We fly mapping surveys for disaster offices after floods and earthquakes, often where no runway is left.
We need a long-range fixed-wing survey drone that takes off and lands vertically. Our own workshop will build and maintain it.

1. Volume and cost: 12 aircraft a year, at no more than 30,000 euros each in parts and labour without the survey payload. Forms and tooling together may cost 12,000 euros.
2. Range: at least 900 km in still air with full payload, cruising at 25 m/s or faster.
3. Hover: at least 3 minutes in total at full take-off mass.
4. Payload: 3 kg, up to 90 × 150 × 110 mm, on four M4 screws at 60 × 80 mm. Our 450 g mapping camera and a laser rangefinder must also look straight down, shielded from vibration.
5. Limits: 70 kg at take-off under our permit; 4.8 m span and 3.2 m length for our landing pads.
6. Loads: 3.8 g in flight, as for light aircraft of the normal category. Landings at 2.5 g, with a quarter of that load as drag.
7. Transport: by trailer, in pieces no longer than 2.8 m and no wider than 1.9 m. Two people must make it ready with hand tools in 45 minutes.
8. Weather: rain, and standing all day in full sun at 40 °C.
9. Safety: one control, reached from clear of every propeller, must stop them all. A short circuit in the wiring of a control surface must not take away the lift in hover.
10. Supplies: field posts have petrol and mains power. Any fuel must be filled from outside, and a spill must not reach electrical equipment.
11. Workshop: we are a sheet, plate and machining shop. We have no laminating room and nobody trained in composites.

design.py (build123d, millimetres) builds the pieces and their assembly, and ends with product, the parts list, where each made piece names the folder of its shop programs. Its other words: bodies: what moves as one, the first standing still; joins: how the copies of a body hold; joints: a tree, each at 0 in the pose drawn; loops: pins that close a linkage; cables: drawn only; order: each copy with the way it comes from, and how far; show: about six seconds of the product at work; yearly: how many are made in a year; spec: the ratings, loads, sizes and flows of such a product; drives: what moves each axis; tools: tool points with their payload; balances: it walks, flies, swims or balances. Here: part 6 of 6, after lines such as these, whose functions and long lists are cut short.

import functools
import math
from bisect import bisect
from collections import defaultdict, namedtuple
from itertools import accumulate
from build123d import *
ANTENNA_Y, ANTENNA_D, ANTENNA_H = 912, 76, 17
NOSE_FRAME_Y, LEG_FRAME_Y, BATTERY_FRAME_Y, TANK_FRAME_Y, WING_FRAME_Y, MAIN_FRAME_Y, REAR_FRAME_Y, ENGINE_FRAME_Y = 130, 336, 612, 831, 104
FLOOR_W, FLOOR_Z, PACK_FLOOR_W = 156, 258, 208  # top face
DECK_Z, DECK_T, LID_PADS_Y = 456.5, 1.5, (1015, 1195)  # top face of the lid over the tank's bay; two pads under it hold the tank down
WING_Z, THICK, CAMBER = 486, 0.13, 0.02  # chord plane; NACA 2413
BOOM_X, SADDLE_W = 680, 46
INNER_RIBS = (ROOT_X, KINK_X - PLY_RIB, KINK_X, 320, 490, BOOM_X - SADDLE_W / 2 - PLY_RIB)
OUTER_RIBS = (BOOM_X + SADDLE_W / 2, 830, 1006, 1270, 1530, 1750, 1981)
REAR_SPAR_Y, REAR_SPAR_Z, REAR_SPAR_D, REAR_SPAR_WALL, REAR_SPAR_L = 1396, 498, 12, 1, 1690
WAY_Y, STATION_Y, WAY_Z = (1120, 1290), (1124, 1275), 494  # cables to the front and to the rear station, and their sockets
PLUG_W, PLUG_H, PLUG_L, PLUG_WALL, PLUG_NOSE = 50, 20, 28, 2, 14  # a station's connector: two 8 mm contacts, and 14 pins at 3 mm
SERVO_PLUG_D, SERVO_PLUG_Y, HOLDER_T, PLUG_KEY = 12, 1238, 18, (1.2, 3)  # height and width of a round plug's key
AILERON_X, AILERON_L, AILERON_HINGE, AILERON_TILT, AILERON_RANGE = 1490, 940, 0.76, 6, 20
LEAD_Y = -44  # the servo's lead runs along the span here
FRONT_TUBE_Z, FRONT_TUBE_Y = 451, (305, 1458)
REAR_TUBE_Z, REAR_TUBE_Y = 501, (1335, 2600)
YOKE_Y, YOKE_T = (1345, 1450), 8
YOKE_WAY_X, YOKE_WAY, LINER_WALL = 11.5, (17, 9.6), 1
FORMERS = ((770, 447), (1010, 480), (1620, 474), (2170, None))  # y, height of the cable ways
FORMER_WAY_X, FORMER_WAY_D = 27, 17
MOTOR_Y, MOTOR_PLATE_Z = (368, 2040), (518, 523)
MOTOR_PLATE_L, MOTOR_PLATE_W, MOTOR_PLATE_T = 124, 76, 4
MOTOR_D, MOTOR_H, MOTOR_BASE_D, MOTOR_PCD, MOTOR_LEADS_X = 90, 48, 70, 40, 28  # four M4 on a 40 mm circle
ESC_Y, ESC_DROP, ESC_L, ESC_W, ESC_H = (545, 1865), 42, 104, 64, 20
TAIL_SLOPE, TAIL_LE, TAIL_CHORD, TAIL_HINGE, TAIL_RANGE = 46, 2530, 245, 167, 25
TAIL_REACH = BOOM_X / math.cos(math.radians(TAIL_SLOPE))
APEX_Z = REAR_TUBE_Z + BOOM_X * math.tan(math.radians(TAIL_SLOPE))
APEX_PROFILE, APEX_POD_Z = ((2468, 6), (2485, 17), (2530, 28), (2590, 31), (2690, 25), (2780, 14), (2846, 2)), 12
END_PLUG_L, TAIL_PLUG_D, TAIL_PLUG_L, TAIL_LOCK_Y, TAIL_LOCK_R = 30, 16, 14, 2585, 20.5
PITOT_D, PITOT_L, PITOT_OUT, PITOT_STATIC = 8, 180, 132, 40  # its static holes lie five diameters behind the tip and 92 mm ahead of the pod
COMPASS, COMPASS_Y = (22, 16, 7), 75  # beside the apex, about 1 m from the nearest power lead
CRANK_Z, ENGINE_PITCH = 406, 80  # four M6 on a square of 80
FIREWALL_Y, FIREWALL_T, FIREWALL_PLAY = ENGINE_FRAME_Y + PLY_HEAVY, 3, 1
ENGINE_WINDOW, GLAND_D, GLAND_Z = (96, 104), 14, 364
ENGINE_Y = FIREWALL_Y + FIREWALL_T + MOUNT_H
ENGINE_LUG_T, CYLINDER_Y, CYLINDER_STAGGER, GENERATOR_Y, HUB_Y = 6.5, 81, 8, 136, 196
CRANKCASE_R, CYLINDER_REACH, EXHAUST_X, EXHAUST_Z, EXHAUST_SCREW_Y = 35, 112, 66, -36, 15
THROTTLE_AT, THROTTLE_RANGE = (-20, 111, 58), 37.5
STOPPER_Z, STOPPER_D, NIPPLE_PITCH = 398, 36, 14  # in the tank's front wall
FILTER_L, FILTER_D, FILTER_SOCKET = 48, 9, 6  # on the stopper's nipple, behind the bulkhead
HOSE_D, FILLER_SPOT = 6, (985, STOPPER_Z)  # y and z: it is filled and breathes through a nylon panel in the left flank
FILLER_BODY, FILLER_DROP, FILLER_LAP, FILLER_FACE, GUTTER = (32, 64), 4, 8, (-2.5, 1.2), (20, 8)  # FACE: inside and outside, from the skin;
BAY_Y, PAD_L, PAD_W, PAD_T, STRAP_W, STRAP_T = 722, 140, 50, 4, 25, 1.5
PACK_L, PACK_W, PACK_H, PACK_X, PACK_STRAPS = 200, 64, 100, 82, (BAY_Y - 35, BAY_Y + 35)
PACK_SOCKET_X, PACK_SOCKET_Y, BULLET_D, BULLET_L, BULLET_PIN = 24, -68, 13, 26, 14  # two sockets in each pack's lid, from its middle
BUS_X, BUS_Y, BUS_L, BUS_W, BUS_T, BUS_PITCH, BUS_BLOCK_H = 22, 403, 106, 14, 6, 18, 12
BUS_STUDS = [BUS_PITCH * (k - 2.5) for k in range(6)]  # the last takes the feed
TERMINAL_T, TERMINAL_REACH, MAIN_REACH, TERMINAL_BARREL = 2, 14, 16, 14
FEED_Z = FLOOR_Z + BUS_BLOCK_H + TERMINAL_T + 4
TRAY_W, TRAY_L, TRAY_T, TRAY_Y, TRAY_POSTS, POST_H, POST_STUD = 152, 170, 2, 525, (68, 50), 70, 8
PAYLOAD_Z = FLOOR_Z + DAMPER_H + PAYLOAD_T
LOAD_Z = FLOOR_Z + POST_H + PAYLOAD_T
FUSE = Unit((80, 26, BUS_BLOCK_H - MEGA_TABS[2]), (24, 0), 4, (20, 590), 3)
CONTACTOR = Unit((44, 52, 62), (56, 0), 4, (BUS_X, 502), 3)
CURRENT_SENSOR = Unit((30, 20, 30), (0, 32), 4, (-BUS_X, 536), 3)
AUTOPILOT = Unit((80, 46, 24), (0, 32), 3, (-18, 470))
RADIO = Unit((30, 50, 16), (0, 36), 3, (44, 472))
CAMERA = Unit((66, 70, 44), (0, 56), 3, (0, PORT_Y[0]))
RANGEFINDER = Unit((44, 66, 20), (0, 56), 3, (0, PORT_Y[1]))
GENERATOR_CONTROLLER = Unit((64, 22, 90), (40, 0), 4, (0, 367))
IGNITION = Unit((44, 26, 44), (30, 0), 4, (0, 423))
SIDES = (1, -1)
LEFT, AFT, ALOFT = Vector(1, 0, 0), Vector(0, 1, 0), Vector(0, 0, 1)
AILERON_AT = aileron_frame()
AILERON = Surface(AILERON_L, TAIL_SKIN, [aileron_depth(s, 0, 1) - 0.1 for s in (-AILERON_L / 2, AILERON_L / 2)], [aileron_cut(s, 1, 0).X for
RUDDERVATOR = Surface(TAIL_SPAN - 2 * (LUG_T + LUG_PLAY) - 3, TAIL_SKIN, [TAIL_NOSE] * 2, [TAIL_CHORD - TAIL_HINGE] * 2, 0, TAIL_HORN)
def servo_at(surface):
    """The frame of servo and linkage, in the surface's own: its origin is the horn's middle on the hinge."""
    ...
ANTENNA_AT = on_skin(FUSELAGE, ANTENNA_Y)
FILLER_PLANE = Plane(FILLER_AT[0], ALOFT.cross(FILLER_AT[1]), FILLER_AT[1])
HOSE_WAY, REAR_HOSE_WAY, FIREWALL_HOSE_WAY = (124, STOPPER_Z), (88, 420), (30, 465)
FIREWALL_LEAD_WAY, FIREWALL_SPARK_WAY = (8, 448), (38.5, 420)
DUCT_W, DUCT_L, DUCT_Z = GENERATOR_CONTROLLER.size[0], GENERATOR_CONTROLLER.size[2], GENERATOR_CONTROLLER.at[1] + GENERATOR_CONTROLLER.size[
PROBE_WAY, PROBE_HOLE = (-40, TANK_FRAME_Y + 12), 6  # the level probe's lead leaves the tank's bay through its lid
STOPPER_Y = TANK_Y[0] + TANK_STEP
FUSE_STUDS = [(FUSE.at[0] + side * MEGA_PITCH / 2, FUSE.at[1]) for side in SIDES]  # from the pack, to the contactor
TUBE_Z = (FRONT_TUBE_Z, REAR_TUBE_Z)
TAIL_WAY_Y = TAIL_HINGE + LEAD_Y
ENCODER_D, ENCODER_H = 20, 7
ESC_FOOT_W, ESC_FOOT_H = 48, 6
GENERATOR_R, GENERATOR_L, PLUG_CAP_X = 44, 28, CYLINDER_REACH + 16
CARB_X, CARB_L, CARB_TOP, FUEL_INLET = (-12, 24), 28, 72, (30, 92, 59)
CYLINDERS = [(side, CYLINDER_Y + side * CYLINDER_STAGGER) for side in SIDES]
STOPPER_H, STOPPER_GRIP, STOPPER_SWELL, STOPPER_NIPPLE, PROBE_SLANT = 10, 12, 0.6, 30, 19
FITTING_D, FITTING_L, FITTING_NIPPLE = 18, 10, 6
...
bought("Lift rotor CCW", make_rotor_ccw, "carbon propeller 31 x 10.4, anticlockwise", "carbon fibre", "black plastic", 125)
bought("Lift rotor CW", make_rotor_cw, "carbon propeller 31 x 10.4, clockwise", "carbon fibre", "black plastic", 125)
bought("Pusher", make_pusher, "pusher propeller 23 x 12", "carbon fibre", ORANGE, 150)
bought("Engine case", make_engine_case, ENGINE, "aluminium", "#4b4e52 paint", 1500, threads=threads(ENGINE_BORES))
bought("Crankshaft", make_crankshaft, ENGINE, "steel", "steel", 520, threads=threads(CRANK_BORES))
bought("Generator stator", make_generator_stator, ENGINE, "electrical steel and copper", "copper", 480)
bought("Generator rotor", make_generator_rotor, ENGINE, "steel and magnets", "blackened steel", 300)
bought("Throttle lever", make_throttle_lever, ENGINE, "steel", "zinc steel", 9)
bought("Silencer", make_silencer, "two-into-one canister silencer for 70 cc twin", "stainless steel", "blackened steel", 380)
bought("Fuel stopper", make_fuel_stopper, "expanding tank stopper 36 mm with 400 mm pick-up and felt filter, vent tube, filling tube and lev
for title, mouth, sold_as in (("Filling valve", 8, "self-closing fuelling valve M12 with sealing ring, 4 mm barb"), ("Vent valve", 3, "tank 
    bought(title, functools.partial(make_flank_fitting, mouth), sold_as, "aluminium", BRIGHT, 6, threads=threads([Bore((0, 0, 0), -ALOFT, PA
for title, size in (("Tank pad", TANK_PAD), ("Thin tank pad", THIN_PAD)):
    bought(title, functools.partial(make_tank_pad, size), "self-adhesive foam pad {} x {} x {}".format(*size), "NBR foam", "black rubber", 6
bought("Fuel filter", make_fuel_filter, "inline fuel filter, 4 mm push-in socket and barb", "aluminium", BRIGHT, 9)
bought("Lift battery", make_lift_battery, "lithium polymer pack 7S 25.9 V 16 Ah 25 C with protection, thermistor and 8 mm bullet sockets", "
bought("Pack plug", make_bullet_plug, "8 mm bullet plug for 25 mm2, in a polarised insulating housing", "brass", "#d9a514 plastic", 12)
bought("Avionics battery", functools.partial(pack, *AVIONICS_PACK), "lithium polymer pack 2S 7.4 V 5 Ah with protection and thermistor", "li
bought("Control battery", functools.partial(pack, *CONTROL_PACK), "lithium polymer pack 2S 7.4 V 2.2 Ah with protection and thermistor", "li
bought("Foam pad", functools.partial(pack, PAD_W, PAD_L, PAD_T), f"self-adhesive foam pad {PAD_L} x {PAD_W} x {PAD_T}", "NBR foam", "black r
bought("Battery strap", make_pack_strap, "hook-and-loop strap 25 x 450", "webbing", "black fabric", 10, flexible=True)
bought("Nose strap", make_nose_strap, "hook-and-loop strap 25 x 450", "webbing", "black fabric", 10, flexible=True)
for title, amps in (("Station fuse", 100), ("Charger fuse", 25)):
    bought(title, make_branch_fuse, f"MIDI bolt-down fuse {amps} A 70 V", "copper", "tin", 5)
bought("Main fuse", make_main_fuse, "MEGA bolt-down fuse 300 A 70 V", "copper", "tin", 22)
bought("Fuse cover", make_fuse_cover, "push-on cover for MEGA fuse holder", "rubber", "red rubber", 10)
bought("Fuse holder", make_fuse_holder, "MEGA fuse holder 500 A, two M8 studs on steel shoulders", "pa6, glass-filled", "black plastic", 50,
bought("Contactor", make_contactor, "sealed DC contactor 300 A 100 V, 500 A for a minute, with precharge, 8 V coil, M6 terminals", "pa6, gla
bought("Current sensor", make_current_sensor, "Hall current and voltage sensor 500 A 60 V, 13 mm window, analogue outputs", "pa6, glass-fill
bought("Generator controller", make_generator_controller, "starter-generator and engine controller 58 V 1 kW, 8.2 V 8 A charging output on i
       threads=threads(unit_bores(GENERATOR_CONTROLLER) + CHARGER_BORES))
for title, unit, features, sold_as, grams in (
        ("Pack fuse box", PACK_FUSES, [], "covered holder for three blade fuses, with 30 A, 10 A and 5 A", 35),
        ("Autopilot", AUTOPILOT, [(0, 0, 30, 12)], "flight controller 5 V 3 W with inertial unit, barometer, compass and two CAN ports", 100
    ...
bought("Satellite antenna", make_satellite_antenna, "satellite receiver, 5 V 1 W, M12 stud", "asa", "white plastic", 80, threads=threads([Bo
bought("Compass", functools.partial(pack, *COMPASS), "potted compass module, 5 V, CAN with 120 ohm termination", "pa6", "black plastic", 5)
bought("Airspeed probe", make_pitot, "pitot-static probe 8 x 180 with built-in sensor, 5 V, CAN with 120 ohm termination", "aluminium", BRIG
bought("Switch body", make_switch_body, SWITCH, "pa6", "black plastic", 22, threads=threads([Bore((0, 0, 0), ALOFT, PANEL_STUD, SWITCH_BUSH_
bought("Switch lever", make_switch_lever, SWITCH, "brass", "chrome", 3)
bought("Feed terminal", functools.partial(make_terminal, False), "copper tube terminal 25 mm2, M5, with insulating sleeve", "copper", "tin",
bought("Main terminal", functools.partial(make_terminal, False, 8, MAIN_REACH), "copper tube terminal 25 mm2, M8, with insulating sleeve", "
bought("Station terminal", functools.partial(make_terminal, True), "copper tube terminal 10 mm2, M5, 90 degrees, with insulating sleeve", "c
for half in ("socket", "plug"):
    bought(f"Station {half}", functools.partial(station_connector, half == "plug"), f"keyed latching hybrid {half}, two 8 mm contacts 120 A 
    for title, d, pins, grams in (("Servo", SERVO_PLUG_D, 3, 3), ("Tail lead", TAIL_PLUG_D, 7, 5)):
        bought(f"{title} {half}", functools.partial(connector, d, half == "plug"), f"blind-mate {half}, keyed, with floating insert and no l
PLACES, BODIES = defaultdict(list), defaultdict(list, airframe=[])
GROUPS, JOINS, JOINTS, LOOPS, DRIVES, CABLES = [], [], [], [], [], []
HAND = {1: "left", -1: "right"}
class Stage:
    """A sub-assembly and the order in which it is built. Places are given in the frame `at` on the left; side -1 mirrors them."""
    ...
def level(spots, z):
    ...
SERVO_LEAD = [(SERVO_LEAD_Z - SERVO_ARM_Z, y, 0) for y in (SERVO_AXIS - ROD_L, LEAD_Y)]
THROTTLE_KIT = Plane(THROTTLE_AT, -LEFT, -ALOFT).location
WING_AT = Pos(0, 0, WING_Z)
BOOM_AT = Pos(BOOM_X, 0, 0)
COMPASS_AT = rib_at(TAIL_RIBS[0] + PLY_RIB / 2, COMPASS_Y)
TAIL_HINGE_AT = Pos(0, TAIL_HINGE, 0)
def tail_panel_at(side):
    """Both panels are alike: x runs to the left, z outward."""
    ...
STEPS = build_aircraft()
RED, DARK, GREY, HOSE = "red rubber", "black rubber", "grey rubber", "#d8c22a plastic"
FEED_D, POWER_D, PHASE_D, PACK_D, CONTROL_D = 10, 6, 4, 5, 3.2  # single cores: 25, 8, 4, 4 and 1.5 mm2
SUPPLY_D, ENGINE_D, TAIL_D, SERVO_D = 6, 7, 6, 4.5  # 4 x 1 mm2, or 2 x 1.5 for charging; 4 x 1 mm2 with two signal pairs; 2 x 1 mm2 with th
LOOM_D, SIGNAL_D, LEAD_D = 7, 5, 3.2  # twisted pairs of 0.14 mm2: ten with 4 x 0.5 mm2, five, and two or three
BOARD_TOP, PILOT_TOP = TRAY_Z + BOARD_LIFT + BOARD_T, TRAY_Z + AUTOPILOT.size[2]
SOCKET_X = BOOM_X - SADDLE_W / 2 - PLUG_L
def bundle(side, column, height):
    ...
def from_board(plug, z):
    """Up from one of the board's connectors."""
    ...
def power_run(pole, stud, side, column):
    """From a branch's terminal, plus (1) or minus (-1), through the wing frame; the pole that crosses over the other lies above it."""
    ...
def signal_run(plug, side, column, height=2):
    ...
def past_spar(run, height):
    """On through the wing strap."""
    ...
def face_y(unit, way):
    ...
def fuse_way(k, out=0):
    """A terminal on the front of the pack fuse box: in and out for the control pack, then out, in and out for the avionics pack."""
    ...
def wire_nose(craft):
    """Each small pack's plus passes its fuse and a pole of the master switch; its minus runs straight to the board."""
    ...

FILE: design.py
def wire_fuselage(craft):
    plug_y, plug_top, feed_end = BAY_Y + PACK_SOCKET_Y, FLOOR_Z + PAD_T + PACK_H + BULLET_L, BUS_Y + BUS_STUDS[-1] + TERMINAL_REACH + TERMINAL_BARREL
    arch, y = plug_top + 3.2 * FEED_D, FUSE.at[1]
    from_pack = lambda x: [(x, plug_y, plug_top), (x, plug_y, arch), (x, y, arch), (x, y, FEED_Z)]
    craft.cable(FEED_D, RED, *from_pack(PACK_X + PACK_SOCKET_X), (FUSE_STUDS[0][0] + MAIN_REACH + TERMINAL_BARREL, y, FEED_Z))
    craft.cable(FEED_D, DARK, *from_pack(-PACK_X - PACK_SOCKET_X), (-BUS_X - 28, y, FEED_Z), (-BUS_X, y - 28, FEED_Z), (-BUS_X, feed_end, FEED_Z))
    craft.cable(FEED_D, DARK, *from_pack(PACK_X - PACK_SOCKET_X)[:3], *from_pack(PACK_SOCKET_X - PACK_X)[2::-1])  # links the two packs, round ahead of the payload

    # the controller's leads hang slack, so that the firewall comes out far enough to unplug them
    charger_y, charger_z = FIREWALL_Y - GENERATOR_CONTROLLER.size[2], GENERATOR_CONTROLLER.at[1]
    to_charger = lambda x, z: [(x, REAR_FRAME_Y - 20, z), (x, REAR_FRAME_Y + 30, z), (x, 1460, 292), (x, 1520, 292), (x, charger_y - 40, charger_z), (x, charger_y, charger_z)]
    for pole, finish in ((1, RED), (-1, DARK)):
        craft.cable(POWER_D, finish, *past_spar(power_run(pole, 4, 1, 0), pole < 0), *to_charger(3.5 * pole, 410))
    craft.cable(ENGINE_D, GREY, *past_spar(signal_run("engine", 1, 0), 2), *to_charger(14, 425))
    # the charging lead joins the avionics pack through its own fuse, ahead of the master switch
    x, lane = -TRAY_W / 2 - 14, bundle(-1, 0, 0)
    craft.cable(SUPPLY_D, RED, *past_spar([fuse_way(4), fuse_way(4, 24), (x, fuse_way(4, 24).Y, 372), (x, 400, 372), (lane[0].X, 470, lane[0].Z), *lane[1:]], 0), *to_charger(-14, 410))

    pilot_side, over, outside = AUTOPILOT.at[0] - AUTOPILOT.size[0] / 2, PILOT_TOP + 16, TRAY_W / 2 + 12
    craft.cable(LOOM_D, GREY, *from_board("autopilot", over + 6), (-45, 478, over + 6), (-45, 478, PILOT_TOP))
    coil = from_board("contactor", PILOT_TOP + 4)
    craft.cable(LEAD_D, GREY, *coil, *((x, coil[0].Y, z) for x, z in ((outside, PILOT_TOP + 4), (outside, 300), (BUS_X + CONTACTOR.size[0] / 2, 300))))
    craft.cable(SIGNAL_D, GREY, *from_board("payload", over - 4), *((0, y, z) for y, z in ((634, over - 4), (634, PAYLOAD_Z + 34), (face_y(CAMERA, -1), PAYLOAD_Z + 34))))
    craft.cable(LEAD_D, GREY, *((-8, y, z) for y, z in ((489, PILOT_TOP), (489, over), (634, over), (634, PAYLOAD_Z + 12), (face_y(RANGEFINDER, -1), PAYLOAD_Z + 12))))
    craft.cable(LEAD_D, GREY, (pilot_side, 458, 357), (-outside, 458, 357), (-outside, CURRENT_SENSOR.at[1], 278), (-BUS_X - CURRENT_SENSOR.size[0] / 2, CURRENT_SENSOR.at[1], 278))
    craft.cable(LEAD_D, GREY, (AUTOPILOT.at[0] + AUTOPILOT.size[0] / 2, 470, 353), (RADIO.at[0] - RADIO.size[0] / 2, 470, 353))
    point, out = ANTENNA_AT  # its lead has slack enough to lay the hatch aside
    craft.cable(LEAD_D, GREY, (14, 455, PILOT_TOP), (14, 455, 450), (-70, 560, 470), (70, 620, 470), (-70, 700, 480), (0, 790, 510), (0, ANTENNA_Y, 505), point - out * 12)
    (x, y), stopper_y = PROBE_WAY, STOPPER_Y - STOPPER_H / 2
    craft.cable(LEAD_D, GREY, (-52, 454, PILOT_TOP), (-52, 454, 435), (-52, 745, 452), (x, y - 30, 484), (x, y, 484), (x, y, DECK_Z - 6), (x, stopper_y, 444), (x, stopper_y, STOPPER_Z), (-STOPPER_D / 2 - 4, stopper_y, STOPPER_Z))

    engine = lambda x, y, z: (x, ENGINE_Y + y, CRANK_Z + z)
    round_tank = lambda start, x, z: [(start, stopper_y, z), (x, stopper_y, z)]
    ways = [(x, y, z) for (x, z), ys in ((HOSE_WAY, (MAIN_FRAME_Y + 30,)), (REAR_HOSE_WAY, (1365, 1470)), (FIREWALL_HOSE_WAY, (1660,))) for y in ys]
    craft.cable(HOSE_D, HOSE, *round_tank(STOPPER_NIPPLE - FILTER_SOCKET + FILTER_L, *HOSE_WAY), *ways, engine(*FUEL_INLET))
    for way in SIDES:
        barb, corner = (FILLER_PLANE.from_local_coords((0, way * NIPPLE_PITCH, FILLER_FACE[1] - FITTING_L - lead)) for lead in (0, FITTING_NIPPLE + 17))
        craft.cable(HOSE_D, HOSE, *round_tank(STOPPER_NIPPLE, corner.X, STOPPER_Z + way * NIPPLE_PITCH), corner, barb)
    craft.cable(9, DARK, (0, FIREWALL_Y + GLAND_L, GLAND_Z), (0, ENGINE_Y + 2, GLAND_Z), engine(20, 30, -40), engine(31, 60, -28), engine(31, GENERATOR_Y - 9, -28))  # round the crankcase, away from the silencer
    (lead_x, lead_z), front = FIREWALL_LEAD_WAY, FIREWALL_Y - IGNITION.size[2]
    from_side = lambda side, z: [(side * x, front - 22, high) for x, high in ((DUCT_W / 2, charger_z), (DUCT_W / 2 + 11, charger_z), (DUCT_W / 2 + 11, z))]
    craft.cable(LEAD_D, GREY, *from_side(-1, IGNITION.at[1]), (-15, front - 22, IGNITION.at[1]), (-15, front, IGNITION.at[1]))
    x, y, z = (THROTTLE_KIT * Pos(SERVO_LEAD[0])).position
    craft.cable(LEAD_D, GREY, *from_side(1, lead_z), (lead_x + 2, front - 22, lead_z), (lead_x + 2, ENGINE_Y + 6, lead_z), engine(x, 25, z - 20.5), engine(x, y + 13, z - 20.5), engine(x, y + 13, z), engine(x, y, z))
    craft.cable(LEAD_D, GREY, (lead_x - 2, front + 8, face_y(IGNITION, 1)), (lead_x - 2, front + 8, lead_z), (lead_x - 2, ENGINE_Y + 6, lead_z), engine(lead_x - 2, 60, 46), engine(lead_x - 2, 60, CRANKCASE_R - 0.5))
    for side, y in CYLINDERS:
        x, z = FIREWALL_SPARK_WAY
        craft.cable(5, DARK, (side * IGNITION.size[0] / 2, front + 10, z), (side * x, front + 10, z), (side * x, ENGINE_Y + 24, z), engine(side * PLUG_CAP_X, 34, 0), engine(side * PLUG_CAP_X, y - 7, 0))


def wire_wing(craft, side):
    hand, rear = HAND[side], WAY_Y[1]

    def outward(run, station, lane):
        """Side by side through the ribs, to the back of the station's socket."""
        spots = [(Vector(run[-1]).X, WAY_Y[station]), (side * (INNER_RIBS[4] + 30), WAY_Y[station]), *((side * x, STATION_Y[station]) for x in (SOCKET_X - 30, SOCKET_X))]
        return [*run, *((x, y + 7 * lane, WAY_Z) for x, y in spots)]

    for pole, finish in ((1, RED), (-1, DARK)):
        high = pole != side
        craft.cable(POWER_D, finish, *outward(power_run(pole, side < 0, side, 2), 0, 1 - high))
        craft.cable(POWER_D, finish, *outward(past_spar(power_run(pole, 2 + (side < 0), side, 1), high), 1, 1.5 - high))
    craft.cable(LEAD_D, GREY, *outward(signal_run(f"{hand} front", side, 2), 0, -1))
    craft.cable(SIGNAL_D, GREY, *outward(past_spar(signal_run(f"{hand} rear", side, 1), 2), 1, -1.5))
    craft.cable(SUPPLY_D, RED, *outward(past_spar(signal_run(f"{hand} servos", side, 1, 3), 3), 1, -0.5))
    kit, z = AILERON_AT.location * servo_at(AILERON), WAY_Z - WING_Z
    to_servo = [(kit * Pos(p)).position for p in ((-80, LEAD_Y, 0), *SERVO_LEAD[::-1])]
    lanes = ((OUTER_RIBS[0] + TAIL_PLUG_L, SERVO_PLUG_Y), (OUTER_RIBS[0] + 40, SERVO_PLUG_Y), (OUTER_RIBS[1] - 30, rear), (OUTER_RIBS[2] + 20, rear), (OUTER_RIBS[3] - 30, 1320), (OUTER_RIBS[3] + 30, 1320))
    craft.seen(WING_AT, side).cable(SERVO_D, GREY, *level(lanes, z), *to_servo)


def wire_boom(boom):
    plug_x, front, rear = (PLUG_L - SADDLE_W) / 2, STATION_Y[0] - PLUG_W / 2, STATION_Y[1] + PLUG_W / 2
    (former_a, low), (former_b, high), (former_c, way_c) = FORMERS[:3]
    esc_z = [z - ESC_DROP + (ESC_H + ESC_FOOT_H) / 2 for z in TUBE_Z]
    esc_front, esc_rear, yoke_z = ESC_Y[0] + ESC_L / 2, ESC_Y[1] - ESC_L / 2, sum(TUBE_Z) / 2
    for pole, finish in ((1, RED), (-1, DARK)):
        x, start = pole * FORMER_WAY_X, plug_x + 4 * pole
        boom.cable(POWER_D, finish, (start, front, 490), (start, front - 52, 488), (x, former_b + 16, high), (x, former_b - 16, high), (x + 5 * pole, former_a + 30, low), (x + 5 * pole, former_a - 30, low), (x, esc_front + 40, esc_z[0]), (x, esc_front, esc_z[0]))
        slot, x = 3.4 * pole - YOKE_WAY_X, 3.4 * pole - FORMER_WAY_X
        boom.cable(POWER_D, finish, (slot - 2, rear, 490), (slot - 2, rear + 8, 490), (slot, YOKE_Y[0] - 14, yoke_z), (slot, 1560, yoke_z), (x, former_c - 16, way_c), (x, former_c + 20, way_c), (x + 2, esc_rear - 50, esc_z[1]), (x + 2, esc_rear, esc_z[1]))
    boom.cable(LEAD_D, GREY, (plug_x, front, 499), (plug_x, front - 20, 499), (0, former_b + 20, 510), (0, former_a - 20, 510), (-27, esc_front - 16, 490), (-27, esc_front - 16, FRONT_TUBE_Z - ESC_DROP + ESC_H))
    boom.cable(LEAD_D, GREY, (1, rear, 490), (1, rear + 8, 490), (YOKE_WAY_X, YOKE_Y[0] - 12, yoke_z), (YOKE_WAY_X, 1560, yoke_z), (FORMER_WAY_X, former_c - 16, way_c), (FORMER_WAY_X, esc_rear, esc_z[1]))
    boom.cable(SERVO_D, GREY, *((plug_x, y, z) for y, z in ((STATION_Y[1], WAY_Z + PLUG_H / 2), (STATION_Y[1], 526), (SERVO_PLUG_Y, 526), (SERVO_PLUG_Y, WAY_Z))),
               (SADDLE_W / 2 - TAIL_PLUG_L, SERVO_PLUG_Y, WAY_Z))  # with slack to pull the station's plug
    boom.cable(TAIL_D, GREY, (plug_x, rear, 499), (plug_x, rear + 12, 499), (0, REAR_SPAR_Y - 20, 511), (0, REAR_SPAR_Y + 20, 511), (0, 1500, REAR_TUBE_Z), (0, REAR_TUBE_Y[1] - TAIL_PLUG_L, REAR_TUBE_Z))
    for station, way in ((0, -1), (1, 1)):
        end, y, base = ESC_Y[station] + way * ESC_L / 2, MOTOR_Y[station], MOTOR_PLATE_Z[station] + MOTOR_PLATE_T
        for k in (-1, 0, 1):
            z, riser = esc_z[station] + 4.5 * k, y - 8 * k * way
            boom.cable(PHASE_D, DARK, (MOTOR_LEADS_X, end, z), (MOTOR_LEADS_X, end + 18 * way, z), (MOTOR_LEADS_X, riser, z + 18), (MOTOR_LEADS_X, riser, base))
        x, z = -MOTOR_LEADS_X, base - ENCODER_H + 1.4
        boom.cable(LEAD_D, GREY, (x, end, esc_z[station]), (x, end + 30 * way, esc_z[station]), (x, y - 30 * way, z - 12), (x + 3, y, z), (-ENCODER_D / 2, y, z))


def wire_tail(craft):
    """Each panel carries its servo's lead, and one more from the apex: the compass's on the left, the probe's on the right."""
    for side in SIDES:
        at = lambda *local: (tail_panel_at(side) * Pos(*local)).position
        plug = Vector(side * BOOM_X, REAR_TUBE_Y[1] + TAIL_PLUG_L, REAR_TUBE_Z)
        to_plug = lambda y: [at(side * (TAIL_REACH / 2 - 16), y, 0), plug + AFT * (TAIL_LE + y - plug.Y - 8), plug]
        craft.cable(SERVO_D, GREY, *(at((TAIL_HINGE_AT * servo_at(RUDDERVATOR) * Pos(p)).position) for p in SERVO_LEAD), *to_plug(TAIL_WAY_Y))
        compass = (COMPASS_AT * Pos(COMPASS[0] / 2, 0, COMPASS[2] / 2)).position
        start = [at(compass), at(compass.X + 6, TAIL_WAY_Y + 4, 0)] if side > 0 else [(0, APEX_PROFILE[0][0] - PITOT_OUT + PITOT_L, APEX_Z + APEX_POD_Z), at(TAIL_REACH / 2, TAIL_WAY_Y + 4, 0)]
        craft.cable(LEAD_D, GREY, *start, *to_plug(TAIL_WAY_Y + 4))


wire_nose(Stage("harness"))
wire_fuselage(Stage("harness"))
wire_tail(Stage("harness"))
for wing_side in SIDES:
    wire_wing(Stage("harness"), wing_side)
    wire_boom(Stage("harness", BOOM_AT, wing_side))


def copies(piece):
    part = SHAPES[piece]()
    return [place * part for place in PLACES[piece]]


if __name__ == "__main__":
    assembly = Compound(children=[
        *copies("Fuselage shell left"),  # Fuselage shell left
        *copies("Fuselage shell right"),  # Fuselage shell right
        *copies("Boom shell left"),  # Boom shell left
        *copies("Boom shell right"),  # Boom shell right
        *copies("Tail bottom skin"),  # Tail bottom skin
        *copies("Aileron skin A"),  # Aileron skin A
        *copies("Aileron skin B"),  # Aileron skin B
        *copies("Ruddervator skin"),  # Ruddervator skin
        *copies("Hatch"),  # Hatch
        *copies("Tail top skin"),  # Tail top skin
        *copies("Root bottom skin"),  # Root bottom skin
        *copies("Inner bottom skin left"),  # Inner bottom skin left
        *copies("Inner bottom skin right"),  # Inner bottom skin right
        *copies("Outer bottom skin left"),  # Outer bottom skin left
        *copies("Outer bottom skin right"),  # Outer bottom skin right
        *copies("Root top skin"),  # Root top skin
        *copies("Inner top skin left"),  # Inner top skin left
        *copies("Inner top skin right"),  # Inner top skin right
        *copies("Outer top skin left"),  # Outer top skin left
        *copies("Outer top skin right"),  # Outer top skin right
        *copies("Bay liner"),  # Bay liner
        *copies("Hatch land left"),  # Hatch land left
        *copies("Hatch land right"),  # Hatch land right
        *copies("Front keel strip"),  # Front keel strip
        *copies("Rear keel strip"),  # Rear keel strip
        *copies("Spine strip"),  # Spine strip
        *copies("Boom spine strip"),  # Boom spine strip
        *copies("Boom keel strip"),  # Boom keel strip
        *copies("Boom brow strip"),  # Boom brow strip
        *copies("Boom chin strip"),  # Boom chin strip
        *copies("Boom tail strip"),  # Boom tail strip
        *copies("Inner nose strip left"),  # Inner nose strip left
        *copies("Inner nose strip right"),  # Inner nose strip right
        *copies("Outer nose strip left"),  # Outer nose strip left
        *copies("Outer nose strip right"),  # Outer nose strip right
        *copies("Tail nose strip"),  # Tail nose strip
        *copies("Nose frame"),  # Nose frame
        *copies("Leg frame"),  # Leg frame
        *copies("Battery frame"),  # Battery frame
        *copies("Tank frame"),  # Tank frame
        *copies("Front tank cradle"),  # Front tank cradle
        *copies("Rear tank cradle"),  # Rear tank cradle
        *copies("Front tank deck"),  # Front tank deck
        *copies("Rear tank deck"),  # Rear tank deck
        *copies("Main frame"),  # Main frame
        *copies("Rear frame"),  # Rear frame
        *copies("Engine frame"),  # Engine frame
        *copies("Floor"),  # Floor
        *copies("Nut pad"),  # Nut pad
        *copies("Nose shelf"),  # Nose shelf
        *copies("Root rib"),  # Root rib
        *copies("Kink rib"),  # Kink rib
        *copies("Inner rib A"),  # Inner rib A
        *copies("Inner rib B"),  # Inner rib B
        *copies("Socket rib"),  # Socket rib
        *copies("Outer root rib"),  # Outer root rib
        *copies("Outer rib A"),  # Outer rib A
        *copies("Outer rib B"),  # Outer rib B
        *copies("Outer rib C"),  # Outer rib C
        *copies("Outer rib D"),  # Outer rib D
        *copies("Outer rib E"),  # Outer rib E
        *copies("Tip rib"),  # Tip rib
        *copies("Servo rib"),  # Servo rib
        *copies("Root stringer"),  # Root stringer
        *copies("Inner stringer"),  # Inner stringer
        *copies("Outer stringer"),  # Outer stringer
        *copies("Short stringer"),  # Short stringer
        *copies("Aileron web"),  # Aileron web
        *copies("Aileron inner rib"),  # Aileron inner rib
        *copies("Aileron outer rib"),  # Aileron outer rib
        *copies("Tail rib"),  # Tail rib
        *copies("Tail web"),  # Tail web
        *copies("Ruddervator rib"),  # Ruddervator rib
        *copies("Boom former A"),  # Boom former A
        *copies("Boom former B"),  # Boom former B
        *copies("Boom former C"),  # Boom former C
        *copies("Boom former D"),  # Boom former D
        *copies("Centre spar"),  # Centre spar
        *copies("Wing joiner"),  # Wing joiner
        *copies("Tip spar"),  # Tip spar
        *copies("Front tube"),  # Front tube
        *copies("Tail spar"),  # Tail spar
        *copies("Leg beam"),  # Leg beam
        *copies("Front leg brace"),  # Front leg brace
        *copies("Rear leg brace"),  # Rear leg brace
        *copies("Spar block"),  # Spar block
        *copies("Boom link"),  # Boom link
        *copies("Hinge lug"),  # Hinge lug
        *copies("Aileron horn"),  # Aileron horn
        *copies("Ruddervator horn"),  # Ruddervator horn
        *copies("Rear tube"),  # Rear tube
        *copies("Leg"),  # Leg
        *copies("Longeron"),  # Longeron
        *copies("Engine longeron"),  # Engine longeron
        *copies("Rear spar"),  # Rear spar
        *copies("Aileron hinge rod"),  # Aileron hinge rod
        *copies("Ruddervator hinge rod"),  # Ruddervator hinge rod
        *copies("Wing frame"),  # Wing frame
        *copies("Wing strap"),  # Wing strap
        *copies("Rear spar block"),  # Rear spar block
        *copies("Backing strip"),  # Backing strip
        *copies("Spar sleeve"),  # Spar sleeve
        *copies("Boom saddle"),  # Boom saddle
        *copies("Boom yoke"),  # Boom yoke
        *copies("Front motor seat"),  # Front motor seat
        *copies("Rear motor seat"),  # Rear motor seat
        *copies("Controller hanger"),  # Controller hanger
        *copies("Spar bush"),  # Spar bush
        *copies("Lock plug"),  # Lock plug
        *copies("Boom end plug"),  # Boom end plug
        *copies("Avionics tray"),  # Avionics tray
        *copies("Payload plate"),  # Payload plate
        *copies("Payload deck"),  # Payload deck
        *copies("Firewall"),  # Firewall
        *copies("Pusher washer"),  # Pusher washer
        *copies("Spinner"),  # Spinner
        *copies("Front drain"),  # Front drain
        *copies("Rear drain"),  # Rear drain
        *copies("Motor plate"),  # Motor plate
        *copies("Rotor clamp"),  # Rotor clamp
        *copies("Heat sink"),  # Heat sink
        *copies("Cooling duct"),  # Cooling duct
        *copies("Throttle bracket"),  # Throttle bracket
        *copies("Bulkhead"),  # Bulkhead
        *copies("Bulkhead gasket"),  # Bulkhead gasket
        *copies("Bus bar"),  # Bus bar
        *copies("Fuse post"),  # Fuse post
        *copies("Bus link"),  # Bus link
        *copies("Fuse link"),  # Fuse link
        *copies("Servo frame"),  # Servo frame
        *copies("Servo tray"),  # Servo tray
        *copies("Hatch lug nose"),  # Hatch lug nose
        *copies("Hatch lug front"),  # Hatch lug front
        *copies("Hatch lug rear"),  # Hatch lug rear
        *copies("Bus block"),  # Bus block
        *copies("Bus cover"),  # Bus cover
        *copies("Cable liner"),  # Cable liner
        *copies("Plug holder"),  # Plug holder
        *copies("Tail socket left"),  # Tail socket left
        *copies("Tail socket right"),  # Tail socket right
        *copies("Filler panel"),  # Filler panel
        *copies("Wing tip left"),  # Wing tip left
        *copies("Wing tip right"),  # Wing tip right
        *copies("Apex cap"),  # Apex cap
        *copies("Winglet left"),  # Winglet left
        *copies("Winglet right"),  # Winglet right
        *copies("Tank"),  # Tank
        *copies("Power board"),  # Power board
        *copies("Lock nut M3"),  # Lock nut M3
        *copies("Lock nut M4"),  # Lock nut M4
        *copies("Lock nut M6"),  # Lock nut M6
        *copies("Washer M4"),  # Washer M4
        *copies("Washer M6"),  # Washer M6
        *copies("Spring washer M5"),  # Spring washer M5
        *copies("Spring washer M6"),  # Spring washer M6
        *copies("Spring washer M8"),  # Spring washer M8
        *copies("Stud nut"),  # Stud nut
        *copies("Panel nut"),  # Panel nut
        *copies("Jam nut M3"),  # Jam nut M3
        *copies("Insert M4"),  # Insert M4
        *copies("Winglet pin"),  # Winglet pin
        *copies("Spar dowel"),  # Spar dowel
        *copies("Link dowel"),  # Link dowel
        *copies("Spring pin"),  # Spring pin
        *copies("Pushrod"),  # Pushrod
        *copies("Board standoff"),  # Board standoff
        *copies("Tray post"),  # Tray post
        *copies("Damper end"),  # Damper end
        *copies("Damper rubber"),  # Damper rubber
        *copies("Isolator end"),  # Isolator end
        *copies("Isolator rubber"),  # Isolator rubber
        *copies("Tee nut"),  # Tee nut
        *copies("Grommet"),  # Grommet
        *copies("Lead grommet"),  # Lead grommet
        *copies("Edge trim"),  # Edge trim
        *copies("Foot"),  # Foot
        *copies("Servo case"),  # Servo case
        *copies("Servo output"),  # Servo output
        *copies("Servo arm"),  # Servo arm
        *copies("Link eye"),  # Link eye
        *copies("Link ball"),  # Link ball
        *copies("Lift motor base"),  # Lift motor base
        *copies("Lift motor stator"),  # Lift motor stator
        *copies("Lift motor bell"),  # Lift motor bell
        *copies("Lift motor bearing outer ring"),  # Lift motor bearing outer ring
        *copies("Lift motor bearing inner ring"),  # Lift motor bearing inner ring
        *copies("Lift motor encoder"),  # Lift motor encoder
        *copies("Motor controller"),  # Motor controller
        *copies("Lift rotor CCW"),  # Lift rotor CCW
        *copies("Lift rotor CW"),  # Lift rotor CW
        *copies("Pusher"),  # Pusher
        *copies("Engine case"),  # Engine case
        *copies("Crankshaft"),  # Crankshaft
        *copies("Generator stator"),  # Generator stator
        *copies("Generator rotor"),  # Generator rotor
        *copies("Throttle lever"),  # Throttle lever
        *copies("Silencer"),  # Silencer
        *copies("Fuel stopper"),  # Fuel stopper
        *copies("Filling valve"),  # Filling valve
        *copies("Vent valve"),  # Vent valve
        *copies("Tank pad"),  # Tank pad
        *copies("Thin tank pad"),  # Thin tank pad
        *copies("Fuel filter"),  # Fuel filter
        *copies("Lift battery"),  # Lift battery
        *copies("Pack plug"),  # Pack plug
        *copies("Avionics battery"),  # Avionics battery
        *copies("Control battery"),  # Control battery
        *copies("Foam pad"),  # Foam pad
        *copies("Battery strap"),  # Battery strap
        *copies("Nose strap"),  # Nose strap
        *copies("Station fuse"),  # Station fuse
        *copies("Charger fuse"),  # Charger fuse
        *copies("Main fuse"),  # Main fuse
        *copies("Fuse cover"),  # Fuse cover
        *copies("Fuse holder"),  # Fuse holder
        *copies("Contactor"),  # Contactor
        *copies("Current sensor"),  # Current sensor
        *copies("Generator controller"),  # Generator controller
        *copies("Pack fuse box"),  # Pack fuse box
        *copies("Autopilot"),  # Autopilot
        *copies("Radio"),  # Radio
        *copies("Camera"),  # Camera
        *copies("Rangefinder"),  # Rangefinder
        *copies("Ignition"),  # Ignition
        *copies("Satellite antenna"),  # Satellite antenna
        *copies("Compass"),  # Compass
        *copies("Airspeed probe"),  # Airspeed probe
        *copies("Switch body"),  # Switch body
        *copies("Switch lever"),  # Switch lever
        *copies("Feed terminal"),  # Feed terminal
        *copies("Main terminal"),  # Main terminal
        *copies("Station terminal"),  # Station terminal
        *copies("Station socket"),  # Station socket
        *copies("Servo socket"),  # Servo socket
        *copies("Tail lead socket"),  # Tail lead socket
        *copies("Station plug"),  # Station plug
        *copies("Servo plug"),  # Servo plug
        *copies("Tail lead plug"),  # Tail lead plug
        *copies("Cap screw M5x20"),  # Cap screw M5x20
        *copies("Cap screw M5x30"),  # Cap screw M5x30
        *copies("Button screw M5x20"),  # Button screw M5x20
        *copies("Cap screw M6x16"),  # Cap screw M6x16
        *copies("Cap screw M4x16"),  # Cap screw M4x16
        *copies("Button screw M4x10"),  # Button screw M4x10
        *copies("Cap screw M5x10"),  # Cap screw M5x10
        *copies("Cap screw M6x12"),  # Cap screw M6x12
        *copies("Button screw M4x30"),  # Button screw M4x30
        *copies("Button screw M3x12"),  # Button screw M3x12
        *copies("Button screw M3x8"),  # Button screw M3x8
        *copies("Button screw M3x5"),  # Button screw M3x5
        *copies("Button screw M4x8"),  # Button screw M4x8
        *copies("Cap screw M3x35"),  # Cap screw M3x35
        *copies("Cap screw M4x10"),  # Cap screw M4x10
        *copies("Cap screw M3x10"),  # Cap screw M3x10
        *copies("Cap screw M3x14"),  # Cap screw M3x14
        *copies("Cap screw M5x12"),  # Cap screw M5x12
        *copies("Cap screw M3x8"),  # Cap screw M3x8
        *copies("Cap screw M5x60"),  # Cap screw M5x60
        *copies("Tapping screw 3.5x9.5"),  # Tapping screw 3.5x9.5
        *copies("Tapping screw 2.9x9.5"),  # Tapping screw 2.9x9.5
        *copies("Button screw M6x20"),  # Button screw M6x20
        *copies("Button screw M5x12"),  # Button screw M5x12
        *copies("Button screw M4x20"),  # Button screw M4x20
        *copies("Cap screw M5x40"),  # Cap screw M5x40
    ])

ROTORS = [drive["joint"] for drive in DRIVES if drive["joint"].endswith("rotor")]

product = {
    "name": "Long-range lift-plus-cruise VTOL survey aircraft",
    "yearly": 12,
    "pieces": PIECES,
    "bodies": dict(BODIES),
    # Screws in tapped metal go in with thread locker, and foam tape lies on the hatch's land; neither is drawn
    # The hatch's six screws go in dry, with a nylon patch: they come out for each change of packs, and a liquid locker would crack the ASA under their heads
    "joins": JOINS,
    "joints": JOINTS,
    "loops": LOOPS,
    # Hover at 59 kg asks 158 N and 5.6 N m of a front rotor, 2 % over its continuous rating, and 133 N of a rear one, for 4 minutes of battery; peak thrust is 1.6 times the weight.
    # At full throw in cruise an aileron's servo gives 1.0 N m, and a ruddervator's 1.1 for 1.7 at the hinge; trim takes 0.35.
    # The pusher's ratings are the engine's, which the throttle sets
    "drives": DRIVES,

    "tools": [{"on": "Payload deck-1", "at": [0, BAY_Y, LOAD_Z], "payload_kg": 3}],
    "balances": True,  # it flies; on the ground it stands on its four legs
    # Rails
    #   52 V: two 7S 16 Ah packs in series, 195 A in hover and 400 A for seconds; 25 mm2 leads, then 45 mm2 links through the 300 A fuse and the contactor to the plus bar; the minus lead passes the current sensor.
    #         Each station has a 100 A fuse on the plus bar. The starter-generator's controller recharges the packs with up to 20 A, through a 25 A fuse.
    #   8 V: the 2S 5 Ah pack, through a 30 A fuse beside it and the master switch, on two 4 mm2 cores: 25 A with every servo stalled, and 0.13 V lost. Branches, on 1 mm2: 5 A for each aileron
    #         and ruddervator servo (0.5 V lost at stall in the longest), and 5 A through a diode for the engine's controller with the throttle servo; 2 A each for ignition and camera.
    #         That controller charges the pack with up to 8 A, on a 1.5 mm2 pair of its own and through a 10 A fuse, ahead of the master switch.
    #   Standby 8 V: the 2S 2.2 Ah control pack, through a 5 A fuse beside it and the master switch's second pole, on 1.5 mm2. The contactor's coil and the two regulators
    #         each draw on either pack through diodes and a fuse, so that no short in a servo, the engine or the camera stops the lift rotors.
    #   5 V: two 6 A regulators set to 5.4 V and joined through diodes; either alone gives 5.0 V at the 2.3 A of autopilot, radio, satellite receiver, rangefinder and probes. 0.5 A resettable fuses to the tail.
    # Drivers and inputs
    #   Lift motors: a 120 A controller each; an 8 mm2 pair from the bus bars, through the station's plug; three phase leads; the encoder's lead.
    #         Each controller has an autopilot output and a speed input to itself, on twisted pairs in the station's lead; they share no bus.
    #   Aileron and ruddervator servos: autopilot outputs in the rear station's lead and 8 V in a cable beside it, on through the servo plug and the tail lead's plug.
    #   Throttle servo, ignition with its Hall pickup, generator: the engine's controller, alone on CAN 1, a 1.5 m line with 120 ohm at both ends.
    #   Compass and airspeed probe: the two terminated ends of CAN 2, an 8 m line from the left tail lead to the right one, with the autopilot on a 0.15 m stub.
    #   Current sensor, fuel probe, rangefinder, satellite receiver and radio: a lead each to the autopilot.
    #   Stop: one pole of the arming switch alone holds the contactor in and frees the starter, and the other feeds the ignition, so that it cuts all five propellers.
    #         The ignition switch lies in series with that pole, and stops the engine only. Nothing feeds the board but through the master switch, so that this too drops contactor and ignition.
    "cables": CABLES,
    # Rotors, motors, controllers, servos, engine, firewall, trays, switchgear, packs, legs, booms, outer panels and tail come off again with screws, nuts or straps.
    # Dry, with the hatch off and the lift packs out, the aircraft stands with its centre of mass 42 mm ahead of the rear feet. For all further work in the nose the tail comes off first, by its two screws:
    # the margin is then 127 mm, and still 75 mm when small packs, trays, switchgear, bulkhead and tank have come out through the hatch.
    "order": GROUPS + STEPS,
    "show": [
        {"move": {"left aileron": AILERON_RANGE, "right aileron": -AILERON_RANGE, "left ruddervator": TAIL_RANGE, "right ruddervator": TAIL_RANGE}, "seconds": 0.7},
        {"move": {"left aileron": 0, "right aileron": 0, "left ruddervator": 0, "right ruddervator": 0}, "seconds": 0.5},
        {"move": {rotor: 1080 for rotor in ROTORS}, "seconds": 1.6, "steady": True},
        {"move": {**{rotor: 2160 for rotor in ROTORS}, "throttle": THROTTLE_RANGE, "pusher": 1080}, "seconds": 1.6, "steady": True},
        {"move": {"pusher": 1800, "left aileron": -AILERON_RANGE, "right aileron": AILERON_RANGE, "left ruddervator": -TAIL_RANGE, "right ruddervator": -TAIL_RANGE}, "seconds": 0.9, "steady": True},
        {"move": {"pusher": 2520, "throttle": 0, "left aileron": 0, "right aileron": 0, "left ruddervator": 0, "right ruddervator": 0}, "seconds": 0.9, "steady": True},
    ],
    # As drawn it takes off at 59 kg with its harness, 15 litres and 3 kg of payload, its centre of mass at y = 1132; 7 degrees of ruddervator trim it at 25 m/s.
    "spec": {"size": [4300, 2850, None], "grams": 37000, "volts": 52},
}
